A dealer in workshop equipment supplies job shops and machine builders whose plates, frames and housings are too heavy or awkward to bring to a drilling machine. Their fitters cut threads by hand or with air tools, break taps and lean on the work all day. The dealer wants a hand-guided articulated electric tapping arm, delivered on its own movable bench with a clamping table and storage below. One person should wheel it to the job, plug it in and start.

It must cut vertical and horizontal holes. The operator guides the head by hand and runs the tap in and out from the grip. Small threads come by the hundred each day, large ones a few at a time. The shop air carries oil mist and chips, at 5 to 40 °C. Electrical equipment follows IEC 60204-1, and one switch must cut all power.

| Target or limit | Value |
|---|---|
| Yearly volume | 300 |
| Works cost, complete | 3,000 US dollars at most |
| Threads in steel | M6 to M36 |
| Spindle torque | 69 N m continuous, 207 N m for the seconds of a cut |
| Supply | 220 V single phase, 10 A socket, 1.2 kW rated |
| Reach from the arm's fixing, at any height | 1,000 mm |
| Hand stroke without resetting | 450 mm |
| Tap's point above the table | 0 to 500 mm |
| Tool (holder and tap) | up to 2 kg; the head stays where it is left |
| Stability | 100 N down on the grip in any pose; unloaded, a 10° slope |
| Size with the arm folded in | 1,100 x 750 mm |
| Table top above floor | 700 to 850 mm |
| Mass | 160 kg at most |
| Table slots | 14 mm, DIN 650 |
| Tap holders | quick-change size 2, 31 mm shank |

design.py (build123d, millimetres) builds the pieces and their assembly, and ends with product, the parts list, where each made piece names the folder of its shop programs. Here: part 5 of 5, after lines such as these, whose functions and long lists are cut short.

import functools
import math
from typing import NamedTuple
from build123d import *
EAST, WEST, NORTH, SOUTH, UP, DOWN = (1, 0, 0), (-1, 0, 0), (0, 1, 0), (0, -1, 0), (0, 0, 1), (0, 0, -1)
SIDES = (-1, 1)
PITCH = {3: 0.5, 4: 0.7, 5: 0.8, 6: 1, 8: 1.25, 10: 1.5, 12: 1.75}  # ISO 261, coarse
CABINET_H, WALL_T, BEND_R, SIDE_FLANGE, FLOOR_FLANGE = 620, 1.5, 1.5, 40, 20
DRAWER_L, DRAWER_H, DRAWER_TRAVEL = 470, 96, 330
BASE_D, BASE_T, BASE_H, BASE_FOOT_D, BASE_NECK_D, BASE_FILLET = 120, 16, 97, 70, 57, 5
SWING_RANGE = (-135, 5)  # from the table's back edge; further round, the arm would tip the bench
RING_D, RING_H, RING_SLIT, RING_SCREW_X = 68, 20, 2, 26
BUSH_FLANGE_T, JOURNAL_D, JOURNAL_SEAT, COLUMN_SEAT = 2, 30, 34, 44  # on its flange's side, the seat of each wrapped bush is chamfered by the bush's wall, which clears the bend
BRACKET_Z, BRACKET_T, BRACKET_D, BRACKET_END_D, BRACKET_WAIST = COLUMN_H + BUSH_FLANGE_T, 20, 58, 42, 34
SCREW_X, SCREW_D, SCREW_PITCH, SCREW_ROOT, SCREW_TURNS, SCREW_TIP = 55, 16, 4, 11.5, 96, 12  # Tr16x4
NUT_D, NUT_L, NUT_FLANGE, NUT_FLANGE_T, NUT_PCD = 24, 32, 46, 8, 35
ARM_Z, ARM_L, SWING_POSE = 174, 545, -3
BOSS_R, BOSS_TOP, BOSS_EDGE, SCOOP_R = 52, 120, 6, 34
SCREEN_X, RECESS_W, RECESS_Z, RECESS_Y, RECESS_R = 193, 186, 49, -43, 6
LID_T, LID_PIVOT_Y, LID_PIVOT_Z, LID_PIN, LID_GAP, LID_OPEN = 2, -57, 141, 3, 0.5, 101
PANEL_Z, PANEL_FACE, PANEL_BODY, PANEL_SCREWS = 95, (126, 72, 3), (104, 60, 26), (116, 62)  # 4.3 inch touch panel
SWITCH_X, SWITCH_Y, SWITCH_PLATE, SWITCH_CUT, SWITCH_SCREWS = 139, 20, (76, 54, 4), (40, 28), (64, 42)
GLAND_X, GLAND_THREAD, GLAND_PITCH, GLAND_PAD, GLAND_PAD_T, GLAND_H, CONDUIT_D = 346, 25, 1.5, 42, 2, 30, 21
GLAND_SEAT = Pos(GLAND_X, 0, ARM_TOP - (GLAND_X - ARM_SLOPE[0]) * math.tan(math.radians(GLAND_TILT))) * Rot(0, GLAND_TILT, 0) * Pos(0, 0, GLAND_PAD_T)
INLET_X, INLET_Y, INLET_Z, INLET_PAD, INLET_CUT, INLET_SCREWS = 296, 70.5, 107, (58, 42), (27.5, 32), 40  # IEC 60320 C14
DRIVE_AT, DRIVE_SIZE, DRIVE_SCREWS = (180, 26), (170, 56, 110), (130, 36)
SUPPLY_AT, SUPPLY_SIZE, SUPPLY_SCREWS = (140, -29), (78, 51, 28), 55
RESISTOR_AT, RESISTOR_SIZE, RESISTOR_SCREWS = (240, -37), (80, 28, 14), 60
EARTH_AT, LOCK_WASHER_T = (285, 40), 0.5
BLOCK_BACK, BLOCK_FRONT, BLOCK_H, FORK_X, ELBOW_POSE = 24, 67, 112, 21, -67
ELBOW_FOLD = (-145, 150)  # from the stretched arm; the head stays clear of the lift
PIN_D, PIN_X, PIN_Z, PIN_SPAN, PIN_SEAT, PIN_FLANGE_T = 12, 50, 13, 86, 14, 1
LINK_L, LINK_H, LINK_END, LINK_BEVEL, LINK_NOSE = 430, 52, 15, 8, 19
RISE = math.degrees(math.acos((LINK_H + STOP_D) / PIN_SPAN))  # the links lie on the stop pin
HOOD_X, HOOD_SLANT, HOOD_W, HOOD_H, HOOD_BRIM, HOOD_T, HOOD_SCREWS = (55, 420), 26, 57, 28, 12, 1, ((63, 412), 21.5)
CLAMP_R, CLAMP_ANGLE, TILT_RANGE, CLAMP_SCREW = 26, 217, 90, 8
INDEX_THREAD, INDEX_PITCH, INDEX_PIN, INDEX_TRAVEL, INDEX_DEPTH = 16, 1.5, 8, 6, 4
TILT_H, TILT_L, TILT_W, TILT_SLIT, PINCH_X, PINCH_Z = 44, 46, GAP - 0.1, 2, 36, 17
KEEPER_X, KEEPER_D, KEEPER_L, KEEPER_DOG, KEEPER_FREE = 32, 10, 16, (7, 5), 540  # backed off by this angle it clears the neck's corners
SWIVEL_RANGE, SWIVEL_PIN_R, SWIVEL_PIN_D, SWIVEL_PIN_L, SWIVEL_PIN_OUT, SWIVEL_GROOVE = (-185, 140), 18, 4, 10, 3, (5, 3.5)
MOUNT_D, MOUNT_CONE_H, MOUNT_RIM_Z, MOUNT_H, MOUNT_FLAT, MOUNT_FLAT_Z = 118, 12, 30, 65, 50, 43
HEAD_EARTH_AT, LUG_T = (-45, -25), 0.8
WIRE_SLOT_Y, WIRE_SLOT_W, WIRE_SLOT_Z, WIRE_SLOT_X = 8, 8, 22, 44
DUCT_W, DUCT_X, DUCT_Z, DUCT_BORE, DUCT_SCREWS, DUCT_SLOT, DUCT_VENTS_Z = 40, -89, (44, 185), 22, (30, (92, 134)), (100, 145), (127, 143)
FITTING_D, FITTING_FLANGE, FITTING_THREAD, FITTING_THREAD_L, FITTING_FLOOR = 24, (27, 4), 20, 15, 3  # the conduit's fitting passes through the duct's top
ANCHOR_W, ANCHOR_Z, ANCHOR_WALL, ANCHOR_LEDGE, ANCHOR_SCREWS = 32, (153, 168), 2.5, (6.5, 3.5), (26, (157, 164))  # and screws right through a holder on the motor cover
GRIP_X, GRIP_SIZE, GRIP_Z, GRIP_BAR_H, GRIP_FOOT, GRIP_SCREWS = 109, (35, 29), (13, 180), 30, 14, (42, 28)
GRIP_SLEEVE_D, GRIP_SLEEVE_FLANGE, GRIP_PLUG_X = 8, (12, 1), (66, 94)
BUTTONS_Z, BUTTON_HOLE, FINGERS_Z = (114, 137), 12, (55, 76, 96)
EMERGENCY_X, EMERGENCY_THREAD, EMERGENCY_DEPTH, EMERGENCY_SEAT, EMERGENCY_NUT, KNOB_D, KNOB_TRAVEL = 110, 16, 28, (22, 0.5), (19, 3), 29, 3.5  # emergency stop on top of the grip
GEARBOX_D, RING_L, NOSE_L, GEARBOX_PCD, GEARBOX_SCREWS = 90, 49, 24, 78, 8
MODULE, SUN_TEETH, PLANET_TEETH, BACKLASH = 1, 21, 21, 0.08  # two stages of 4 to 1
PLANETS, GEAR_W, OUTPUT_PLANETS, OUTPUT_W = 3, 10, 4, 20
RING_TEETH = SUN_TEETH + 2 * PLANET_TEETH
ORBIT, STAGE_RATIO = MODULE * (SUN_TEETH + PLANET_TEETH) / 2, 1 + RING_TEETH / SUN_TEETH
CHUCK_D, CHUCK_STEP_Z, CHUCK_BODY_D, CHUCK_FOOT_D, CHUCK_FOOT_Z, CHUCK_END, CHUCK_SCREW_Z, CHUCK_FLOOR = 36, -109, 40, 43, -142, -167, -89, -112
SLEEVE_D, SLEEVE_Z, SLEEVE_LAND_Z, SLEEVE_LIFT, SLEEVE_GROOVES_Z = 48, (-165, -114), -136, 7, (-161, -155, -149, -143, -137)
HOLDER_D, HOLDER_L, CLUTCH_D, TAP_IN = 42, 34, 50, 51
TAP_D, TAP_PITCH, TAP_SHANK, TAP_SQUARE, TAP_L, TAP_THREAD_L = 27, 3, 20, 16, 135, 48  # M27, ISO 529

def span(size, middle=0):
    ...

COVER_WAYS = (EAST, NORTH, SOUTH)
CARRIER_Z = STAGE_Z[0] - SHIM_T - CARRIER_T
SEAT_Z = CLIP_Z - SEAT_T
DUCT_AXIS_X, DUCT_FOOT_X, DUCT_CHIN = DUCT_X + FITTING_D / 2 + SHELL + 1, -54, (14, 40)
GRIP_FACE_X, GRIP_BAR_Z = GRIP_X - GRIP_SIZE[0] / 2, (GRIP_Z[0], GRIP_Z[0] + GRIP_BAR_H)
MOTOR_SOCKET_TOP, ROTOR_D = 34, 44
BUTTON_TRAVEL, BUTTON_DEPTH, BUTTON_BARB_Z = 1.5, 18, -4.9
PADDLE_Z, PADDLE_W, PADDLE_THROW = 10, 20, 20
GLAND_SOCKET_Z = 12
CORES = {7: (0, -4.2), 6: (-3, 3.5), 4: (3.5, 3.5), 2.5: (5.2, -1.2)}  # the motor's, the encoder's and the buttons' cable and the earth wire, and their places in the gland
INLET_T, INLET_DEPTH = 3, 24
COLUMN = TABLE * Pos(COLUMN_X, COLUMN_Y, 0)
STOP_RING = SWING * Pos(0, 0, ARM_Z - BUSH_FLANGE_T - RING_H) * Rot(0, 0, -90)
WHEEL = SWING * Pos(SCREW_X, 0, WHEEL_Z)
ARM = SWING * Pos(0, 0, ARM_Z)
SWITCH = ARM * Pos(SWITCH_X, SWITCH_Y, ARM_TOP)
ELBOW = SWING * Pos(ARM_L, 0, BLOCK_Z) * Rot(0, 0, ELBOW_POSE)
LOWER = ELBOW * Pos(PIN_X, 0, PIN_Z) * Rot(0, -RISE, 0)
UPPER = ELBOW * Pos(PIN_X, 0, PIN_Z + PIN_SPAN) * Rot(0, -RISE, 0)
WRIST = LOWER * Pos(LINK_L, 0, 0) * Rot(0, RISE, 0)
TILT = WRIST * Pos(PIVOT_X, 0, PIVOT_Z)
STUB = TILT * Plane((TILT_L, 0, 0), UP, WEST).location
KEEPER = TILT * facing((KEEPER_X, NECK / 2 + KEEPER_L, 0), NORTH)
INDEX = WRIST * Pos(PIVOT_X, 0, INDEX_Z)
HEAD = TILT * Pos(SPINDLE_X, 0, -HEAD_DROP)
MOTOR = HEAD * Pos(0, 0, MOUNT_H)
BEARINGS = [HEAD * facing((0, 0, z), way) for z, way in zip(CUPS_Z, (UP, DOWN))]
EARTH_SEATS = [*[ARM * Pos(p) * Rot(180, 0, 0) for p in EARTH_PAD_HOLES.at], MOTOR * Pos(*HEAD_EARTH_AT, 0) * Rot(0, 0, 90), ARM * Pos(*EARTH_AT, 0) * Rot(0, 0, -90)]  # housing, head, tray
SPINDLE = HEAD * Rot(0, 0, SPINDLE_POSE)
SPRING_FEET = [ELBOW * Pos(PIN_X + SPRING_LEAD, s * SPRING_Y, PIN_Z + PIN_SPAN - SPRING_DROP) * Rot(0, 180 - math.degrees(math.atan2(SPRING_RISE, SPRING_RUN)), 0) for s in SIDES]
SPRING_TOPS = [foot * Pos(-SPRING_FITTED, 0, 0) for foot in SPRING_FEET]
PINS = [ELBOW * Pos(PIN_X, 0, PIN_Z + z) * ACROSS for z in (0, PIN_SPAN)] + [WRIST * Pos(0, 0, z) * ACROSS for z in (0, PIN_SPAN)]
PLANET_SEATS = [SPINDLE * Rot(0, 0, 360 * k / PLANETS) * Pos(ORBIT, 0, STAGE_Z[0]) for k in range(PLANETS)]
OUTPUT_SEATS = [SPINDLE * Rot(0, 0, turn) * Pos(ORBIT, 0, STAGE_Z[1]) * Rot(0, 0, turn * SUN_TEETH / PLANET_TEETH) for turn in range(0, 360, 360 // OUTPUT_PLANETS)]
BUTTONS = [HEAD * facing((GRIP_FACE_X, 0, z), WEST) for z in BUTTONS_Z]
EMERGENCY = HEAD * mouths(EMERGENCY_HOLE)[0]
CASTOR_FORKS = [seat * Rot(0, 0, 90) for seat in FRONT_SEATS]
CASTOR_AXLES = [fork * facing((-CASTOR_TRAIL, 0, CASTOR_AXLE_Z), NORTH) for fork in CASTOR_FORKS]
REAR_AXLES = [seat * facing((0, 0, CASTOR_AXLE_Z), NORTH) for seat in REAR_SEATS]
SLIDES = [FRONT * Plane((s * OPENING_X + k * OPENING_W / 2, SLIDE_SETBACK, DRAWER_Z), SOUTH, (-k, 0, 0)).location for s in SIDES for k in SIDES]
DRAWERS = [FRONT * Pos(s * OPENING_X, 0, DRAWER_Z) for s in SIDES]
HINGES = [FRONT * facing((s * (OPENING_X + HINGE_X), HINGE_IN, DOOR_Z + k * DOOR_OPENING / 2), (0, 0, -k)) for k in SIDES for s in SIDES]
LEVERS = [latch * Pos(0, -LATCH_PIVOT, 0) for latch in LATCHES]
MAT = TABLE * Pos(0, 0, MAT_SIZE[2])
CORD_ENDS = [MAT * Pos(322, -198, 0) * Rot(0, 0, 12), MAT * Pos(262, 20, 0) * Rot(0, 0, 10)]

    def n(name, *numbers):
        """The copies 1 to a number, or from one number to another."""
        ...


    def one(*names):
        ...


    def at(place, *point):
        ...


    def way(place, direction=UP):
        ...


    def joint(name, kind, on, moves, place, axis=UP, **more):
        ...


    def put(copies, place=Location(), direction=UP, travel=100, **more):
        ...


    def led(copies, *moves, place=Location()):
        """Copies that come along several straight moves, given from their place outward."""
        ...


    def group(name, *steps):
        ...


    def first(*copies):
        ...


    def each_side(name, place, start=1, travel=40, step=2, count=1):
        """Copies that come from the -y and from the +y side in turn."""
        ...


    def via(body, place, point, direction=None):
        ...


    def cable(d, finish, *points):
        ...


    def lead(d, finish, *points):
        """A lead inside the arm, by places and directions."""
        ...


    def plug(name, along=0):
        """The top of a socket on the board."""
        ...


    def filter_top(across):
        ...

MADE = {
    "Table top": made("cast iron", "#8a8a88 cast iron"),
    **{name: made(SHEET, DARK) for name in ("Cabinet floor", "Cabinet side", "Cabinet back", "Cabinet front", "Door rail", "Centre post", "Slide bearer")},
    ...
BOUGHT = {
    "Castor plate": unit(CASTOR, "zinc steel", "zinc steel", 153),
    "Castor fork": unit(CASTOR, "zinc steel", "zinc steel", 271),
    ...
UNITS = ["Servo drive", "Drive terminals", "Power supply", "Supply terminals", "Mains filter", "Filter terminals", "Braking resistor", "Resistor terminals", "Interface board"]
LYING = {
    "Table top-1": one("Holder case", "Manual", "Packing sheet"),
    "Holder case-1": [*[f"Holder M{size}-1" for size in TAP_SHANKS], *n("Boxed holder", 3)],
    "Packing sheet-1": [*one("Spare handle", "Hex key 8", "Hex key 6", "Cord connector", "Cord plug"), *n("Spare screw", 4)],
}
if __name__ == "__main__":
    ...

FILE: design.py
    LIFT_DOWN, LIFT_UP = BASE_H + RING_H + BUSH_FLANGE_T - ARM_Z, BRACKET_Z - PIN_FLANGE_T - ARM_Z - BOSS_TOP - NUT_FLANGE_T
    RUN_Z = LINK_H / 2 + CONDUIT_D / 2 + 2
    PLANET_COPIES = [*n("Planet", PLANETS), *n("Output planet", OUTPUT_PLANETS)]
    NEEDLES = [[f"Needle bearing-{k}"] for k in range(1, PLANETS + 1)] + [n("Needle bearing", PLANETS + 2 * k + 1, PLANETS + 2 * k + 2) for k in range(OUTPUT_PLANETS)]
    PLANET_SETS = [(f"planet {k}", "carrier" if k <= PLANETS else "spindle", *parts) for k, parts in enumerate(zip(PLANET_COPIES, NEEDLES, PLANET_SEATS + OUTPUT_SEATS), 1)]
    OUTPUT_SHIMS, OUTPUT_WAYS = n("Planet shim", PLANETS + 1, PLANETS + OUTPUT_PLANETS), (EAST, NORTH, WEST, SOUTH)

    def arm_loop(y=0, up=0):
        """From the gland over the elbow to the hood; y and up shift a cable inside the conduit."""
        return [
            via("arm", ARM * GLAND_SEAT, (-up, y, GLAND_H), UP),
            via("arm", ARM, (353 - up, 14 + y, 255), (-0.3, 0.25, 1)),
            via("arm", ARM, (366 - 0.7 * up, 72 + y, 372 + 0.7 * up), (0.6, 0.4, 0.7)),
            via("elbow", ELBOW, (-98, y - 26, 192 + up), (0.75, 0.55, -0.33)),
            via("upper link", UPPER, (HOOD_X[0] + 5, y, RUN_Z + up), EAST),
        ]

    def head_loop(y=0, up=0):
        """From the hood to the duct behind the motor."""
        return [
            via("upper link", UPPER, (HOOD_X[1] - 32, y, RUN_Z + up), EAST),
            via("wrist", WRIST, (-20 - up, y + 8, 200), UP),
            via("head", HEAD, (-144, y - 35, 420 + up), EAST),
            via("head", HEAD, (DUCT_AXIS_X + up, y, DUCT_Z[1] + 20), DOWN),
        ]

    def service_loop(y, x=410):
        """Slack inside the arm, from the tray up to the roof, so that the tray comes down 130, the drive clear of the rim, with all plugs in."""
        return [((x, y, 34), EAST), ((x + 24, y, 58), UP), ((x, y, 82), WEST), ((360, y, 82), WEST)]

    def earth_lug(k):
        """The mouth of a lug's barrel."""
        return tuple((ARM.inverse() * EARTH_SEATS[k] * Pos(15, 0, LOCK_WASHER_T + 2)).position)

    def to_head(d, finish, start, *end):
        up, y = -CORES[d][0], CORES[d][1]
        return cable(d, finish, *[via("arm", ARM, *p) for p in start], via("arm", ARM * GLAND_SEAT, (-up, y, -10), UP), *arm_loop(y, up), *head_loop(y, up), via("head", HEAD, (DUCT_AXIS_X + up, y, ANCHOR_Z[1] - FITTING_THREAD_L - 2), DOWN), *[via("head", HEAD, *p) for p in end])

    HANK = [(240, -216, 4), (188, -170, 14), (168, -90, 22), (160, -10, 4), (186, 18, 4), (200, -30, 4), (176, -120, 4), (146, -205, 4), (166, -248, 4), (190, -205, 4), (166, -130, 13), (150, -60, 13), (176, -8, 14), (205, 8, 14)]
    DRIVE_END, SUPPLY_END, SOCKET_Z = DRIVE_AT[0] + DRIVE_SIZE[0] / 2, SUPPLY_AT[0] + SUPPLY_SIZE[0] / 2, MOUNT_H + MOTOR_SOCKET_TOP
    product = {
        "name": "Electric tapping arm M6 to M36, on its bench",
        "yearly": 300,
        "pieces": {**{name: {"folder": name.lower().replace(" ", "_"), **entry} for name, entry in MADE.items()}, **BOUGHT},
        "bodies": {
            "bench": one("Table top"),
            "stop ring": one("Stop ring", "Ring screw"),
            "bracket": one("Column", "Base washer", "Swing stop", "Swing stop screw", "Column washer", "Column screw", "Top bracket", "Bracket bush", "Screw bush", "Thrust race"),
            "handwheel": one("Lead screw", "Thrust washer", "Handwheel", "Crank handle", "Wheel screw", "Wheel nut"),
            "arm": [
                *one("Swing arm", "Lead nut", "Bezel", "Touch panel", "Stop switch", "Mains inlet", "Hole plug", "Conduit gland", "Tray", *UNITS),
                *one("Guide key", "Outlet filter", "Outlet mat", "Intake filter", "Intake mat"), *n("Outlet screw", 4), *n("Intake screw", 4), *n("Intake nut", 4), *n("Lid washer", 2),
                *n("Earth washer", 3), *n("Earth lug", 3), *n("Earth screw", 3), "Earth washer-5", "Earth lug-5",
                *one("Earth stud", "Earth nut", "Elbow post", "Post screw", "Elbow cap", "Cap screw"), *n("Column bush", 2), *n("Nut screw", 4), *n("Lid pin", 2),
                *n("Panel screw", 4), *n("Switch screw", 4), *n("Inlet screw", 2), *n("Tray screw", 8), *n("Unit screw", 8), *n("Supply screw", 2), *n("Standoff", 4), *n("Board screw", 4),
            ],
            "lid": one("Screen lid"),
            "paddle": one("Switch paddle"),
            "elbow": [*one("Elbow block", "Elbow stop"), *n("Elbow bush", 2), *n("Link pin", 2), *n("Pin screw", 4), *n("Spring stud", 2), *n("Stud washer", 2), *n("Stud screw", 2)],
            "lower link": ["Lower link-1", *n("Link bush", 4)],
            "upper link": [*one("Upper link", "Link hood", "Spring bar"), *n("Link bush", 5, 8), *n("Hood screw", 4), *n("Spring collar", 2), *n("Spring screw", 2)],
            **{f"spring {part} {k}": [f"Gas spring {part}-{k}"] for part in ("tube", "rod") for k in (1, 2)},
            "wrist": [
                *one("Handle cheek", "Plain cheek", "Cross bar", "Stop pin", "Side handle", "Index bush", "Index washer", "Index screw", "Index body", "Tilt pivot", "Pivot washer", "Pivot screw"),
                *n("Cheek screw", 6), *n("Cheek dowel", 4), *n("Link pin", 3, 4), *n("Pin screw", 5, 8), *n("Squaring screw", 2), *n("Squaring nut", 2),
            ],
            "index pin": one("Index pin"),
            "tilt block": [*one("Tilt block", "Tilt washer", "Tilt clamp screw", "Stub retainer"), *n("Pinch screw", 2)],
            "keeper": one("Stub keeper"),
            "head": [
                *one("Motor mount", "Swivel stub", "Swivel pin", "Motor stator", "Motor encoder", "Thrust plate", "Ring gear", "Gearbox nose", "Shaft seal", "Motor cover", "Cover cap", "Cable duct", "Grip", "Grip plug"),
                *one("Conduit holder", "Conduit fitting"), *n("Conduit screw", 4), "Earth washer-4", "Earth lug-4", "Earth screw-4", *n("Grip sleeve", 2), *n("Stub dowel", 2),
                *n("Stub screw", 4), *n("Motor screw", 4), *n("Gearbox screw", GEARBOX_SCREWS), *n("Ring dowel", 2), *n("Bearing outer", 2), *n("Cover screw", 3), *n("Duct screw", 4), *n("Grip screw", 2), *n("Button body", 2), *one("Emergency stop", "Emergency nut"),
            ],
            "rotor": [*one("Motor rotor", "Motor key", "Motor pinion"), *n("Pinion screw", 2)],
            "carrier": [*one("Carrier", "Second sun"), *n("Planet pin", 3), *n("Planet shim", 3)],
            "spindle": [
                *one("Spindle", "Pilot pin", "Sun shim", "Bearing spacer", "Chuck body", "Key screw", "Chuck washer", "Chuck screw", "Chuck ring", "Spring seat", "Chuck spring", "Tap holder", "Tap"),
                *n("Output pin", OUTPUT_PLANETS), *OUTPUT_SHIMS, *n("Spindle key", 2), *n("Bearing inner", 2), *n("Chuck ball", 2),
            ],
            **{name: [wheel, *needles] for name, _, wheel, needles, _ in PLANET_SETS},
            "sleeve": one("Chuck sleeve"),
            **{f"button {k}": [f"Button cap-{k}"] for k in (1, 2)},
            "emergency knob": one("Emergency knob"),
            **{f"drawer {k}": [f"Drawer box-{k}", f"Drawer front-{k}", f"Drawer pull-{k}", *n("Slide runner", 2 * k - 1, 2 * k), *n("Drawer screw", 4 * k - 3, 4 * k)] for k in (1, 2)},
            **{f"door {k}": [f"Door-{k}", f"Latch body-{k}"] for k in (1, 2)},
            **{f"latch {k}": [f"Latch lever-{k}", f"Latch tongue-{k}", f"Latch screw-{k}"] for k in (1, 2)},
            **{f"castor {part} {k}": [f"Castor {part}-{k}"] for part in ("fork", "wheel") for k in (1, 2)},
            **{f"rear wheel {k}": [f"Fixed castor wheel-{k}"] for k in (1, 2)},
        },
        "joins": [
            *[["Cabinet floor-1", copy, "weld"] for copy in (*n("Castor pad", 4), *n("Cabinet side", 2), "Cabinet back-1", "Cabinet front-1")],  # MIG, stitched
            *[[wall, copy, "weld"] for wall in one("Cabinet front", "Cabinet back") for copy in (*n("Cabinet side", 2), *n("Slide bearer", 3))],
            *[[f"{nut}-{k + 1}", f"{sheet}-{k // 2 + 1}", "weld"] for nut, sheet in (("Table nut", "Cabinet side"), ("Hinge nut", "Door rail")) for k in range(4)],
            *[[f"Slide nut-{k + 1}", f"Slide bearer-{(k + 2) // 4 + 1}", "weld"] for k in range(8)],
            *[["Cabinet front-1", copy, "weld"] for copy in (*n("Door rail", 2), "Centre post-1")],
            *[[f"{a}-{k}", f"{b}-{k}", how] for a, b, how in (("Drawer box", "Drawer front", "weld"), ("Drawer pull", "Drawer front", "snap"), ("Latch body", "Door", "snap")) for k in (1, 2)],
            *[[copy, seat, "press"] for seat, copies in {
                "Base-1": [*n("Base bush", 2), "Base dowel-1"], "Top bracket-1": one("Bracket bush", "Screw bush"), "Swing arm-1": [*n("Column bush", 2), "Elbow post-1"], "Bezel-1": n("Lid pin", 2), "Tray-1": [*n("Standoff", 4), *n("Intake nut", 4)],
                "Elbow block-1": n("Elbow bush", 2), "Lower link-1": n("Link bush", 4), "Upper link-1": [*n("Link bush", 5, 8), "Spring bar-1"], "Spring bar-1": n("Spring collar", 2),
                "Cross bar-1": n("Cheek dowel", 4), "Tilt block-1": one("Stub retainer"), "Swivel stub-1": ["Swivel pin-1", *n("Stub dowel", 2)],
                "Carrier-1": ["Second sun-1", *n("Planet pin", PLANETS)], "Spindle-1": [*one("Pilot pin", "Bearing inner", "Chuck body"), *n("Output pin", OUTPUT_PLANETS)],
                "Gearbox nose-1": [*n("Bearing outer", 2), "Shaft seal-1"], "Ring gear-1": n("Ring dowel", 2), **dict(zip(PLANET_COPIES, NEEDLES)),
            }.items() for copy in copies],
            ["Cover cap-1", "Motor cover-1", "glue"],
            *[[copy, "Grip-1", "snap"] for copy in n("Button body", 2)],
            ["Hole plug-1", "Swing arm-1", "snap"],
            ["Chuck ring-1", "Chuck body-1", "snap"],
            ["Tap-1", "Tap holder-1", "clamp"],
            *[[copy, under, "rests"] for under, copies in LYING.items() for copy in copies],
        ],
        "joints": [
            joint("swing", "hinge", "bench", "bracket", COLUMN, range=[angle - SWING_POSE for angle in SWING_RANGE]),
            joint("lift", "slide", "bracket", "arm", ARM, range=[LIFT_DOWN, LIFT_UP], after={"stop ring": LIFT_DOWN}),
            joint("handwheel", "hinge", "bracket", "handwheel", WHEEL, range=[LIFT_DOWN * 360 / SCREW_PITCH, LIFT_UP * 360 / SCREW_PITCH], after={"stop ring": LIFT_DOWN}, holds_by=["Lead screw-1", "Lead nut-1"]),
            joint("stop ring", "slide", "bracket", "stop ring", STOP_RING, range=[LIFT_DOWN, LIFT_UP], after={"handwheel": LIFT_UP * 360 / SCREW_PITCH}, holds_by=["Stop ring-1", "Column-1"]),
            joint("elbow", "hinge", "arm", "elbow", ELBOW, range=[angle - ELBOW_POSE for angle in ELBOW_FOLD]),
            # Bled to 690 N, the springs lift 158 to 165 N all through the stroke, their seals and the bushes hold 13 N, and their friction elements at least 24 N more. The head weighs 147 N bare, 153 N with the lightest tool and 167 N with 2 kg, so it stays
            joint("float", "hinge", "elbow", "lower link", LOWER, SOUTH, range=[-2 * RISE, 0], holds_by=["Gas spring tube-1", "Gas spring rod-1"]),
            joint("upper link", "hinge", "elbow", "upper link", UPPER, SOUTH),
            joint("wrist", "hinge", "lower link", "wrist", WRIST, SOUTH),
            *[joint(f"spring eye {k}", "hinge", "upper link", f"spring tube {k}", place, NORTH) for k, place in enumerate(SPRING_TOPS, 1)],
            *[joint(f"gas spring {k}", "slide", f"spring tube {k}", f"spring rod {k}", place, EAST) for k, place in enumerate(SPRING_FEET, 1)],
            joint("index", "slide", "wrist", "index pin", INDEX, range=[0, INDEX_TRAVEL]),
            joint("tilt", "hinge", "wrist", "tilt block", TILT, NORTH, range=[0, TILT_RANGE], after={"keeper": KEEPER_FREE, "swivel": -90, "index": INDEX_TRAVEL}, holds_by=["Tilt washer-1", "Handle cheek-1"]),  # the pivot screw clamps it too, and it tilts at other swivel angles as well
            joint("keeper", "screw", "tilt block", "keeper", KEEPER, pitch=PITCH[KEEPER_D], range=[0, 11 * 360], comes_out=True),
            joint("swivel", "hinge", "tilt block", "head", TILT * Pos(TILT_L, 0, 0), EAST, range=list(SWIVEL_RANGE), after={"keeper": KEEPER_FREE}, holds_by=["Tilt block-1", "Swivel stub-1"]),
            joint("spindle", "hinge", "head", "spindle", BEARINGS[0], DOWN),
            joint("carrier", "hinge", "head", "carrier", HEAD * Pos(0, 0, CARRIER_Z), DOWN),
            joint("rotor", "hinge", "head", "rotor", MOTOR, DOWN),
            *[joint(name, "hinge", on, name, place, DOWN) for name, on, _, _, place in PLANET_SETS],
            joint("sleeve", "slide", "spindle", "sleeve", HEAD * Pos(0, 0, SLEEVE_LAND_Z), range=[0, SLEEVE_LIFT]),
            *[joint(f"button {k}", "slide", "head", f"button {k}", place, DOWN, range=[0, BUTTON_TRAVEL]) for k, place in enumerate(BUTTONS, 1)],
            joint("emergency knob", "slide", "head", "emergency knob", EMERGENCY, DOWN, range=[0, KNOB_TRAVEL]),
            joint("paddle", "hinge", "arm", "paddle", SWITCH * Pos(0, 0, PADDLE_Z), NORTH, range=[0, PADDLE_THROW], holds_by=["Switch paddle-1", "Stop switch-1"]),
            joint("lid", "hinge", "arm", "lid", ARM * Pos(SCREEN_X, LID_PIVOT_Y, LID_PIVOT_Z), WEST, range=[0, LID_OPEN], holds_by=["Lid washer-1", "Screen lid-1"]),
            *[joint(f"drawer {k}", "slide", "bench", f"drawer {k}", place, SOUTH, range=[0, DRAWER_TRAVEL]) for k, place in enumerate(DRAWERS, 1)],
            *[joint(f"door {k}", "hinge", "bench", f"door {k}", place, (0, 0, s), range=[0, 100], after={f"latch {k}": 90}) for k, s, place in zip((1, 2), SIDES, HINGES)],
            *[joint(f"latch {k}", "hinge", f"door {k}", f"latch {k}", place, (0, 0, s), holds_by=[f"Latch lever-{k}", f"Latch body-{k}"]) for k, s, place in zip((1, 2), SIDES, LEVERS)],
            *[joint(f"castor fork {k}", "hinge", "bench", f"castor fork {k}", place) for k, place in enumerate(CASTOR_FORKS, 1)],
            *[joint(f"castor wheel {k}", "hinge", f"castor fork {k}", f"castor wheel {k}", place) for k, place in enumerate(CASTOR_AXLES, 1)],
            *[joint(f"rear wheel {k}", "hinge", "bench", f"rear wheel {k}", place) for k, place in enumerate(REAR_AXLES, 1)],
        ],
        "loops": [
            {"between": ["upper link", "wrist"], "at": at(PINS[3]), "axis": way(PINS[3])},
            *[{"between": [f"spring rod {k}", "elbow"], "at": at(place), "axis": way(place, NORTH)} for k, place in enumerate(SPRING_FEET, 1)],
        ],
        "couples": [
            {"follows": "lift", "drive": "handwheel", "ratio": SCREW_PITCH / 360, "between": ["Lead nut-1", "Lead screw-1"], "unit": True},
            {"follows": "carrier", "drive": "spindle", "ratio": STAGE_RATIO, "between": ["Second sun-1", "Output planet-1"], "planet": True},
            {"follows": "rotor", "drive": "carrier", "ratio": STAGE_RATIO, "between": ["Motor pinion-1", "Planet-1"], "planet": True},
            *[{"follows": name, "drive": on, "ratio": -RING_TEETH / PLANET_TEETH, "between": [wheel, "Ring gear-1"], "planet": True} for name, on, wheel, _, _ in PLANET_SETS],
        ],
        "stops": [
            {"joint": "float", "at": 0, "between": ["Upper link-1", "Stop pin-1"]},
            {"joint": "float", "at": -2 * RISE, "between": ["Lower link-1", "Stop pin-1"]},
            {"joint": "tilt", "at": 0, "between": ["Tilt block-1", "Squaring screw-1"]},
            {"joint": "tilt", "at": TILT_RANGE, "between": ["Tilt clamp screw-1", "Handle cheek-1"]},
            {"joint": "sleeve", "at": SLEEVE_LIFT, "between": ["Chuck sleeve-1", "Spring seat-1"]},
            *[{"joint": "swing", "at": angle - SWING_POSE, "between": ["Swing stop-1", "Base-1"]} for angle in SWING_RANGE],
            *[{"joint": "elbow", "at": angle - ELBOW_POSE, "between": ["Elbow stop-1", "Elbow post-1"]} for angle in ELBOW_FOLD],
            *[{"joint": "swivel", "at": angle, "between": ["Swivel pin-1", "Tilt block-1"]} for angle in SWIVEL_RANGE],
        ],
        "springs": [{"copy": "Chuck spring-1", "from": ["sleeve", at(HEAD, 0, 0, SLEEVE_LAND_Z)], "to": ["spindle", at(HEAD, 0, 0, SEAT_Z)]}],
        # 4.6 N m at 2500 rpm through 16 to 1, greased for life, at 94 %; the drive gives three times the rated current for the seconds of a cut
        "drives": [{"joint": "spindle", "by": ["Motor stator-1", "Motor rotor-1"], "rated": 69, "peak": 207, "speed": 937, "brake": False}],
        "tools": [{"on": "Tap-1", "at": at(HEAD, 0, 0, CHUCK_END - HOLDER_L + TAP_IN - TAP_L), "payload_kg": 2}],
        # Rails: 220 V, 9 A: inlet with fuse T10A > two-pole stop switch > filter > servo drive and power supply. The stop switch cuts both.
        # The drive holds its input to those 9 A, so large taps run slowly: 156 rpm up to 69 N m, about 50 rpm at 207 N m.
        # 24 V, 0.4 A of 1.1 A: power supply > interface board > touch panel and buttons, and by the board's drive cable the common of the drive's inputs.
        # Motor: the drive's U, V, W and earth, 6 A and 18 A peak, by the 7 mm cable; encoder: the drive's 5 V and data, by the 6 mm shielded cable.
        # Forward and reverse buttons: the grip's plug and the 4 mm cable to the board's transistors, which pull the drive's inputs to 0 V, 5 mA each. The drive brakes into the resistor; its fan is built in.
        # Emergency stop: 24 V from the buttons' common > its two break contacts > two cores of the same 4 mm cable, 5 x 0.14 > the board's drive cable > the drive's two inputs for safe torque off.
        # Earth, one wire to a screw: inlet > the housing's pad; pad > drive, and from there the motor cable and the tray's stud; pad > motor mount.
        "cables": [
            cable(CONDUIT_D, "black plastic", via("arm", ARM * GLAND_SEAT, (0, 0, GLAND_SOCKET_Z + 1), UP), *arm_loop(), *head_loop(), via("head", HEAD, (DUCT_AXIS_X, 0, ANCHOR_Z[1] + FITTING_FLOOR + 1), DOWN)),
            to_head(7, "orange rubber", [((DRIVE_END, 12, 58), EAST), ((340, 2, 44), (1, -0.2, -0.2)), *service_loop(-4), ((333, -4, 105), UP)], ((-47, -5, SOCKET_Z), DOWN)),
            to_head(6, "violet rubber", [((DRIVE_END, 26, 62), EAST), ((340, 12, 48), (1, -0.2, -0.2)), *service_loop(4), ((332, 4, 106), UP)], ((-47, 2.5, SOCKET_Z), DOWN)),
            to_head(4, "grey rubber", [(plug("buttons"), UP), *service_loop(12, 445), ((338, 6, 103), UP)], ((-62, 8, 126), (0.7, 0, -0.7)), ((-42, 32, 100), (0.55, 0.75, -0.3)), ((0, 51, 94), EAST), ((43, 28, 88), (0.45, -0.85, -0.2)),
                    ((49, WIRE_SLOT_Y, 64), DOWN), ((47, 7, 42), DOWN), ((GRIP_PLUG_X[0], 0, GRIP_SCREWS[1]), EAST)),
            cable(4, "grey rubber", *[via("head", HEAD, *p) for p in (((GRIP_PLUG_X[1], 0, GRIP_SCREWS[1]), EAST), ((115, 0, 50), UP), ((117, 0, 95), UP), ((GRIP_FACE_X + BUTTON_DEPTH, 0, BUTTONS_Z[0] - 2), (-0.7, 0, 0.7)))]),
            *[cable(1.6, "grey rubber", via("head", HEAD, (GRIP_FACE_X + BUTTON_DEPTH, y, BUTTONS_Z[0] + 3), EAST), via("head", HEAD, (GRIP_FACE_X + BUTTON_DEPTH, y, BUTTONS_Z[1] - 3), WEST)) for y in span(4)],
            cable(1.6, "red rubber", via("head", HEAD, (GRIP_FACE_X + BUTTON_DEPTH, 0, BUTTONS_Z[1] + 3), EAST), via("head", EMERGENCY, (5, 0, -EMERGENCY_DEPTH), UP)),
            *[cable(1.6, "grey rubber", via("head", HEAD, (GRIP_FACE_X + BUTTON_DEPTH, 4 * s, BUTTONS_Z[0]), EAST), via("head", HEAD, (117, 6 * s, 132), UP), via("head", HEAD, (EMERGENCY_X + 2, 5 * s, GRIP_Z[1] - EMERGENCY_SEAT[1] - EMERGENCY_DEPTH), UP)) for s in SIDES],
            *[lead(2.5, colour, ((INLET_X + 3 * s - 4, INLET_Y - INLET_DEPTH, INLET_Z + 6), SOUTH), ((270, SWITCH_Y + 4 * s + 6, 125), WEST), ((SWITCH_X + 19.5, SWITCH_Y + 4 * s + 6, 133), WEST)) for s, colour in zip(SIDES, ("brown rubber", "blue rubber"))],

            *[lead(2.5, colour, ((SWITCH_X + 19.5, SWITCH_Y + 3 * s - 7, 129), EAST), ((280, 3 * s - 12, 119), (1, -0.5, -0.2)), ((410, 3 * s - 38, 92), EAST), ((432, 3 * s - 38, 72), DOWN), ((385, 3 * s - 39, 52), WEST), (filter_top(3 * s - 11), DOWN)) for s, colour in zip(SIDES, ("brown rubber", "blue rubber"))],
            *[lead(2.5, colour, (filter_top(3 * s + 1), UP), ((342, 3 * s - 26, 48), WEST), ((308 + 3 * s, 6, 34), (-0.4, 1, 0)), ((DRIVE_END, 28 + 3 * s, 30), WEST)) for s, colour in zip(SIDES, ("brown rubber", "blue rubber"))],
            *[lead(2, colour, (filter_top(2 * s + 12), UP), ((345, 2 * s - 16, 40), WEST), ((250, -12 + 2 * s, 22), WEST), ((SUPPLY_END, -12 + 2 * s, 24), WEST)) for s, colour in zip(SIDES, ("brown rubber", "blue rubber"))],
            lead(2.5, "#9bc53d rubber", ((INLET_X + 6, INLET_Y - INLET_DEPTH, INLET_Z - 6), SOUTH), ((328, 24, 120), UP), (earth_lug(0), WEST)),
            lead(2.5, "#9bc53d rubber", (earth_lug(1), EAST), ((326, 14, 120), DOWN), ((400, 20, 90), EAST), ((420, 21, 70), DOWN), ((400, 22, 54), WEST), ((DRIVE_END, 38, 36), WEST)),
            lead(2.5, "#9bc53d rubber", (earth_lug(4), SOUTH), ((EARTH_AT[0], 16, 12), UP), ((282, 32, 22), (-0.4, 1, 0)), ((DRIVE_END, 42, 22), WEST)),
            to_head(2.5, "#9bc53d rubber", [(earth_lug(2), EAST), ((324, -9, 122), DOWN), ((333, -7, 110), EAST)], ((-58, -7, 126), (0.6, -0.2, -0.8)), ((HEAD_EARTH_AT[0], HEAD_EARTH_AT[1] + 9, MOUNT_H + LOCK_WASHER_T + 4), DOWN)),
            *[lead(2, "white rubber", ((RESISTOR_AT[0] + RESISTOR_SIZE[0] / 2, RESISTOR_AT[1] + 3 * s, 12), EAST), ((305 + 2 * s, -14, 30), NORTH), ((DRIVE_END, 11 + 2 * s, 34), WEST)) for s in SIDES],
            *[lead(2, colour, ((SUPPLY_END, -28 + 2 * s, 24), EAST), ((300, -30 + 2 * s, 44), (1, 0, 0.5)), ((365, -22 + 2 * s, 58), EAST), (plug("supply", 1.25 * s), DOWN)) for s, colour in zip(SIDES, ("red rubber", "black rubber"))],
            lead(5, "grey rubber", (plug("panel"), UP), ((462, -20, 66), UP), ((430, -22, 100), WEST), ((345, -20, 68), WEST), ((275, -22, PANEL_Z), WEST), ((SCREEN_X + PANEL_BODY[0] / 2, RECESS_Y + 18, PANEL_Z), WEST)),
            lead(5, "grey rubber", (plug("drive"), UP), ((400, 28, 80), WEST), ((DRIVE_END, 36, 88), WEST)),
            cable(7, "black rubber", via("bench", CORD_ENDS[0], (-26, 0, 10), WEST), *[via("bench", MAT, p) for p in HANK], via("bench", CORD_ENDS[1], (-26, 0, 15), EAST)),
        ],
        "order": [
            first("Cabinet floor-1"), put(n("Castor pad", 4)), put("Cabinet side-1", direction=WEST), put("Cabinet side-2", direction=EAST), put(n("Table nut", 4), direction=DOWN, travel=20), put("Cabinet back-1", direction=NORTH),
            group("front", first("Cabinet front-1"), put("Centre post-1", direction=NORTH), put(n("Door rail", 2), direction=NORTH), put(n("Hinge nut", 4), direction=NORTH)),
            put(n("Slide bearer", 3), direction=SOUTH, travel=650), put(n("Slide nut", 8), direction=DOWN, travel=40), put("@front", direction=SOUTH),
            *[put([f"Castor {part}-{k}" for part in ("plate", "fork", "wheel")], direction=DOWN) for k in (1, 2)],
            *[put([f"Fixed castor {part}-{k}" for part in ("bracket", "wheel")], direction=DOWN) for k in (1, 2)], put(n("Castor screw", 16), direction=DOWN, travel=20),
            put(n("Door washer", 2), direction=SOUTH),
            *[step for k in (1, 2) for step in (group(f"door {k}", first(f"Door-{k}"), put([f"Latch body-{k}", f"Latch lever-{k}"], direction=SOUTH)), put(f"@door {k}", direction=SOUTH))],
            led(n("Hinge screw", 2), (0, 0, 30), (0, 60, 0), (0, 0, CABINET_H)), led(n("Hinge screw", 3, 4), (0, 0, -30), (0, 60, 0), (0, 0, CABINET_H)),
            *[led([f"{name}-{k}"], (0, 60, 0), (60 * s, 0, 0), (0, 0, CABINET_H)) for name in ("Latch tongue", "Latch screw") for k, s in enumerate(SIDES, 1)],
            *[step for k, place in enumerate(SLIDES, 1) for step in (put([f"Slide track-{k}", f"Slide runner-{k}"], direction=SOUTH, travel=500), put(n("Slide screw", 2 * k - 1, 2 * k), place, travel=30))],
            *[step for k in (1, 2) for step in (
                group(f"drawer {k}", first(f"Drawer box-{k}"), put(f"Drawer front-{k}", direction=SOUTH), put(f"Drawer pull-{k}", direction=SOUTH)), put(f"@drawer {k}", direction=SOUTH, travel=500),
                put(n("Drawer screw", 4 * k - 3, 4 * k - 2), direction=EAST, travel=30), put(n("Drawer screw", 4 * k - 1, 4 * k), direction=WEST, travel=30),
            )],
            put("Table top-1"), put(n("Table screw", 4)),

            group("column", first("Base-1"), put("Base bush-1", direction=DOWN), put("Base bush-2"), put("Base dowel-1", direction=DOWN, travel=20), put("Base washer-1"), put("Column-1", travel=120), put("Swing stop-1", direction=DOWN, travel=20), put("Swing stop screw-1", direction=DOWN, travel=30)),
            put("@column"), put(n("Base screw", 4), travel=50),
            put("Stop ring-1", travel=450), put("Ring screw-1", STOP_RING, NORTH, 60),
            group("tray", first("Tray-1"), put(n("Standoff", 4), direction=DOWN), put(n("Intake nut", 4)), *[put(one(*UNITS[k:k + 2])) for k in range(0, len(UNITS), 2)],
                  put([*n("Unit screw", 8), *n("Supply screw", 2), "Earth stud-1"], direction=DOWN), put(n("Board screw", 4)), put("Earth washer-5"), put("Earth lug-5"), put("Earth nut-1")),
            group("screen", first("Bezel-1"), put("Touch panel-1", ARM, SOUTH)),
            group("arm", first("Swing arm-1"), put("Column bush-1", direction=DOWN), put("Guide key-1", travel=120), put("Column bush-2"), put("Elbow post-1"), put("Post screw-1", direction=DOWN),
                  put("@screen", ARM, SOUTH), put(n("Panel screw", 4), ARM, SOUTH), put("Screen lid-1"), put(n("Lid washer", 2)), *[led([f"Lid pin-{k}"], (-10 * s, 0, 0), (0, 8.5, 0), (0, 0, 60), place=ARM) for k, s in enumerate(SIDES, 1)],
                  put(one("Stop switch", "Switch paddle")), put(n("Switch screw", 4)), put("Mains inlet-1", ARM, NORTH), put(n("Inlet screw", 2), ARM, NORTH),
                  put("Outlet mat-1", ARM, NORTH), put("Outlet filter-1", ARM, NORTH), put(n("Outlet screw", 4), ARM, NORTH), *[put(n(f"Earth {part}", 3), direction=DOWN, travel=150) for part in ("washer", "lug", "screw")],
                  put("Hole plug-1"), put("Conduit gland-1", ARM * GLAND_SEAT), put("@tray", direction=DOWN, travel=150), put(n("Tray screw", 8), direction=DOWN),
                  put("Intake mat-1", direction=DOWN), put("Intake filter-1", direction=DOWN), put(n("Intake screw", 4), direction=DOWN),
                  put(one("Lead nut", "Lead screw"), travel=200), put(n("Nut screw", 4), travel=30)),
            put("@arm", travel=450),
            group("bracket", first("Top bracket-1"), put(one("Bracket bush", "Screw bush"), direction=DOWN)), put("@bracket"), put("Column washer-1"), put("Column screw-1"),
            put(one("Thrust race", "Thrust washer")), put("Handwheel-1"), put("Wheel nut-1"), put("Wheel screw-1", WHEEL, NORTH, 30), put("Crank handle-1"),

            group("lower link", first("Lower link-1"), *each_side("Link bush", LOWER, count=2)),
            group("upper link", first("Upper link-1"), *each_side("Link bush", UPPER, 5, count=2), put("Spring bar-1", UPPER, SOUTH), *each_side("Spring collar", UPPER), put("Link hood-1", UPPER), put(n("Hood screw", 4), UPPER)),
            group("cross bar", first("Cross bar-1"), put(n("Cheek dowel", 2), WRIST, SOUTH), put(n("Cheek dowel", 3, 4), WRIST, NORTH)),
            group("wrist", first("Plain cheek-1"), put("@cross bar", WRIST, SOUTH), put("Tilt block-1", WRIST, SOUTH), put("Handle cheek-1", WRIST, SOUTH),
                  put("Tilt pivot-1", WRIST, SOUTH), put(n("Cheek screw", 2, 3), WRIST, SOUTH), put(n("Cheek screw", 5, 6), WRIST, NORTH), put("Pivot washer-1", WRIST, NORTH), put("Pivot screw-1", WRIST, NORTH),
                  put("Tilt washer-1", WRIST, SOUTH), put("Tilt clamp screw-1", WRIST, SOUTH), put("Index bush-1"), put("Index washer-1"), put("Index screw-1"), put(one("Index body", "Index pin")), put(n("Squaring nut", 2)), put(n("Squaring screw", 2))),
            group("links", first("Elbow block-1"), put("Elbow bush-1", direction=DOWN), put("Elbow bush-2"), *each_side("Spring stud", ELBOW), put("@lower link", LOWER, EAST), put("@upper link", UPPER, EAST),
                  put("@wrist", LOWER, EAST), put(n("Link pin", 4), ELBOW, SOUTH), *each_side("Pin screw", ELBOW, count=4)),
            put("@links", travel=150), put("Elbow stop-1", ELBOW, SOUTH, 40), put("Elbow cap-1", travel=30), put("Cap screw-1", travel=30),

            *[group(name, first(wheel), *[put(needle, direction=side) for needle, side in zip(needles[::-1], (UP, DOWN))]) for name, _, wheel, needles, _ in PLANET_SETS],
            group("spindle", first("Spindle-1"), put("Pilot pin-1"), put("Sun shim-1"),
                  *[put(copy, SPINDLE, side, 40) for (name, *_), shim, side in zip(PLANET_SETS[PLANETS:], OUTPUT_SHIMS, OUTPUT_WAYS) for copy in (shim, f"@{name}")], put(n("Output pin", OUTPUT_PLANETS))),
            group("carrier", first("Carrier-1"), put("Second sun-1", direction=DOWN), put(n("Planet pin", 3)), put(n("Planet shim", 3))),
            group("chuck", first("Chuck body-1"), put("Chuck ball-1", SPINDLE, SOUTH), put("Chuck ball-2", SPINDLE, NORTH), put("Chuck sleeve-1"), put("Chuck spring-1"), put("Spring seat-1"), put("Chuck ring-1")),
            group("gearbox", first("Gearbox nose-1"), put(["Bearing outer-1", "Bearing inner-1"]), put("Bearing spacer-1", direction=DOWN), put(["Bearing outer-2", "Bearing inner-2"], direction=DOWN), put("Shaft seal-1", direction=DOWN),
                  put("@spindle"), *[led([f"Spindle key-{k}"], (-3.6 * s, 0, 0), (0, 0, -50), place=SPINDLE) for k, s in enumerate(SIDES, 1)], put("@chuck", direction=DOWN), put("Chuck washer-1", direction=DOWN), put("Chuck screw-1", direction=DOWN), put("Key screw-1", SPINDLE, EAST, 20),
                  put("Ring gear-1"), put(n("Ring dowel", 2)), put("@carrier"), put([f"@{name}" for name, *_ in PLANET_SETS[:PLANETS]])),
            group("motor", first(*one("Motor stator", "Motor rotor", "Motor encoder")), put("Motor key-1", SPINDLE, EAST, 20), put("Motor pinion-1", direction=DOWN), put(n("Pinion screw", 2), SPINDLE, NORTH, 20)),
            group("grip", first("Grip-1"), put(one("Emergency stop", "Emergency knob")), put("Emergency nut-1", direction=DOWN, travel=180), *[put([f"Button body-{k}", f"Button cap-{k}"], HEAD, WEST, 30) for k in (1, 2)], put("Grip plug-1", HEAD, WEST, 60), put(n("Grip sleeve", 2), HEAD, EAST, 30)),
            group("stub", first("Swivel stub-1"), put("Swivel pin-1", STUB), put(n("Stub dowel", 2), STUB, DOWN)),
            group("head", first("Motor mount-1"), put("Thrust plate-1", direction=DOWN), put("@gearbox", direction=DOWN), put(n("Gearbox screw", GEARBOX_SCREWS), direction=DOWN),
                  *[put(f"Earth {part}-4") for part in ("washer", "lug", "screw")], put("@motor"), put(n("Motor screw", 4), travel=150),
                  put("@stub", HEAD, WEST), put(n("Stub screw", 4), HEAD, WEST), put("Motor cover-1", travel=220), put("Cover cap-1"),
                  *[put(f"Cover screw-{k}", HEAD, side, 20) for k, side in enumerate(COVER_WAYS, 1)], put("Conduit holder-1", HEAD, WEST), put(n("Conduit screw", 4), HEAD, WEST),
                  put("Cable duct-1", HEAD, WEST), put(n("Duct screw", 4), HEAD, WEST), put("Conduit fitting-1"), put("@grip", HEAD, EAST), put(n("Grip screw", 2), HEAD, EAST, 30)),
            put("@head", HEAD, EAST), put("Stub retainer-1", TILT, NORTH), put("Stub keeper-1", TILT, NORTH), put(n("Pinch screw", 2), TILT, SOUTH), put("Side handle-1", WRIST, SOUTH),
            # With the stop pin still out, the head is raised 5 to 8 degrees past its stop and the springs slip on at their free length; then it is pressed down and the pin goes in
            *[put([f"Gas spring tube-{k}", f"Gas spring rod-{k}"], ELBOW, (0, s, 0)) for k, s in enumerate(SIDES, 1)], *each_side("Spring screw", ELBOW), *each_side("Stud washer", ELBOW), *each_side("Stud screw", ELBOW),
            led(["Stop pin-1"], (-45, 0, 0), (0, -100, 0), place=LOWER), put("Cheek screw-1", WRIST, SOUTH, 40), put("Cheek screw-4", WRIST, NORTH, 40),
            put("Tap holder-1", direction=DOWN, aside={"Chuck sleeve-1": [0, 0, SLEEVE_LIFT], **{f"Chuck ball-{k}": [1.6 * c for c in way(SPINDLE, (0, s, 0))] for k, s in enumerate(SIDES, 1)}}), put("Tap-1", direction=DOWN),
            *[put(copies) for copies in LYING.values()],
        ],
        "show": [
            {"move": {"swing": -67, "elbow": 185, "float": -28, "handwheel": 1800}, "seconds": 2},
            {"move": {"float": -36, "spindle": 1800}, "seconds": 1.5, "steady": True},
            {"move": {"float": -28, "spindle": 0, "keeper": KEEPER_FREE}, "seconds": 1, "steady": True},
            {"move": {"swing": 0, "elbow": 0, "float": 0, "swivel": -90, "index": INDEX_TRAVEL}, "seconds": 1.4},
            {"move": {"keeper": 0}, "seconds": 0.3},
            {"move": {"tilt": TILT_RANGE}, "seconds": 1},
        ],
        "spec": {
            "grams": 140000,
            "volts": 220, "watts": 1200,
            # Between the swing's stops the bare bench bears 1.5 times the 100 N and the payload at full reach, and 1.7 times to the rear, however the castors stand
            "loads": [{"on": "Grip-1", "newtons": 100, "way": [0, 0, -1], "at": at(HEAD, GRIP_X, 0, BUTTONS_Z[0])}, {"joint": "spindle", "newton_metres": 207}],
        },
    }
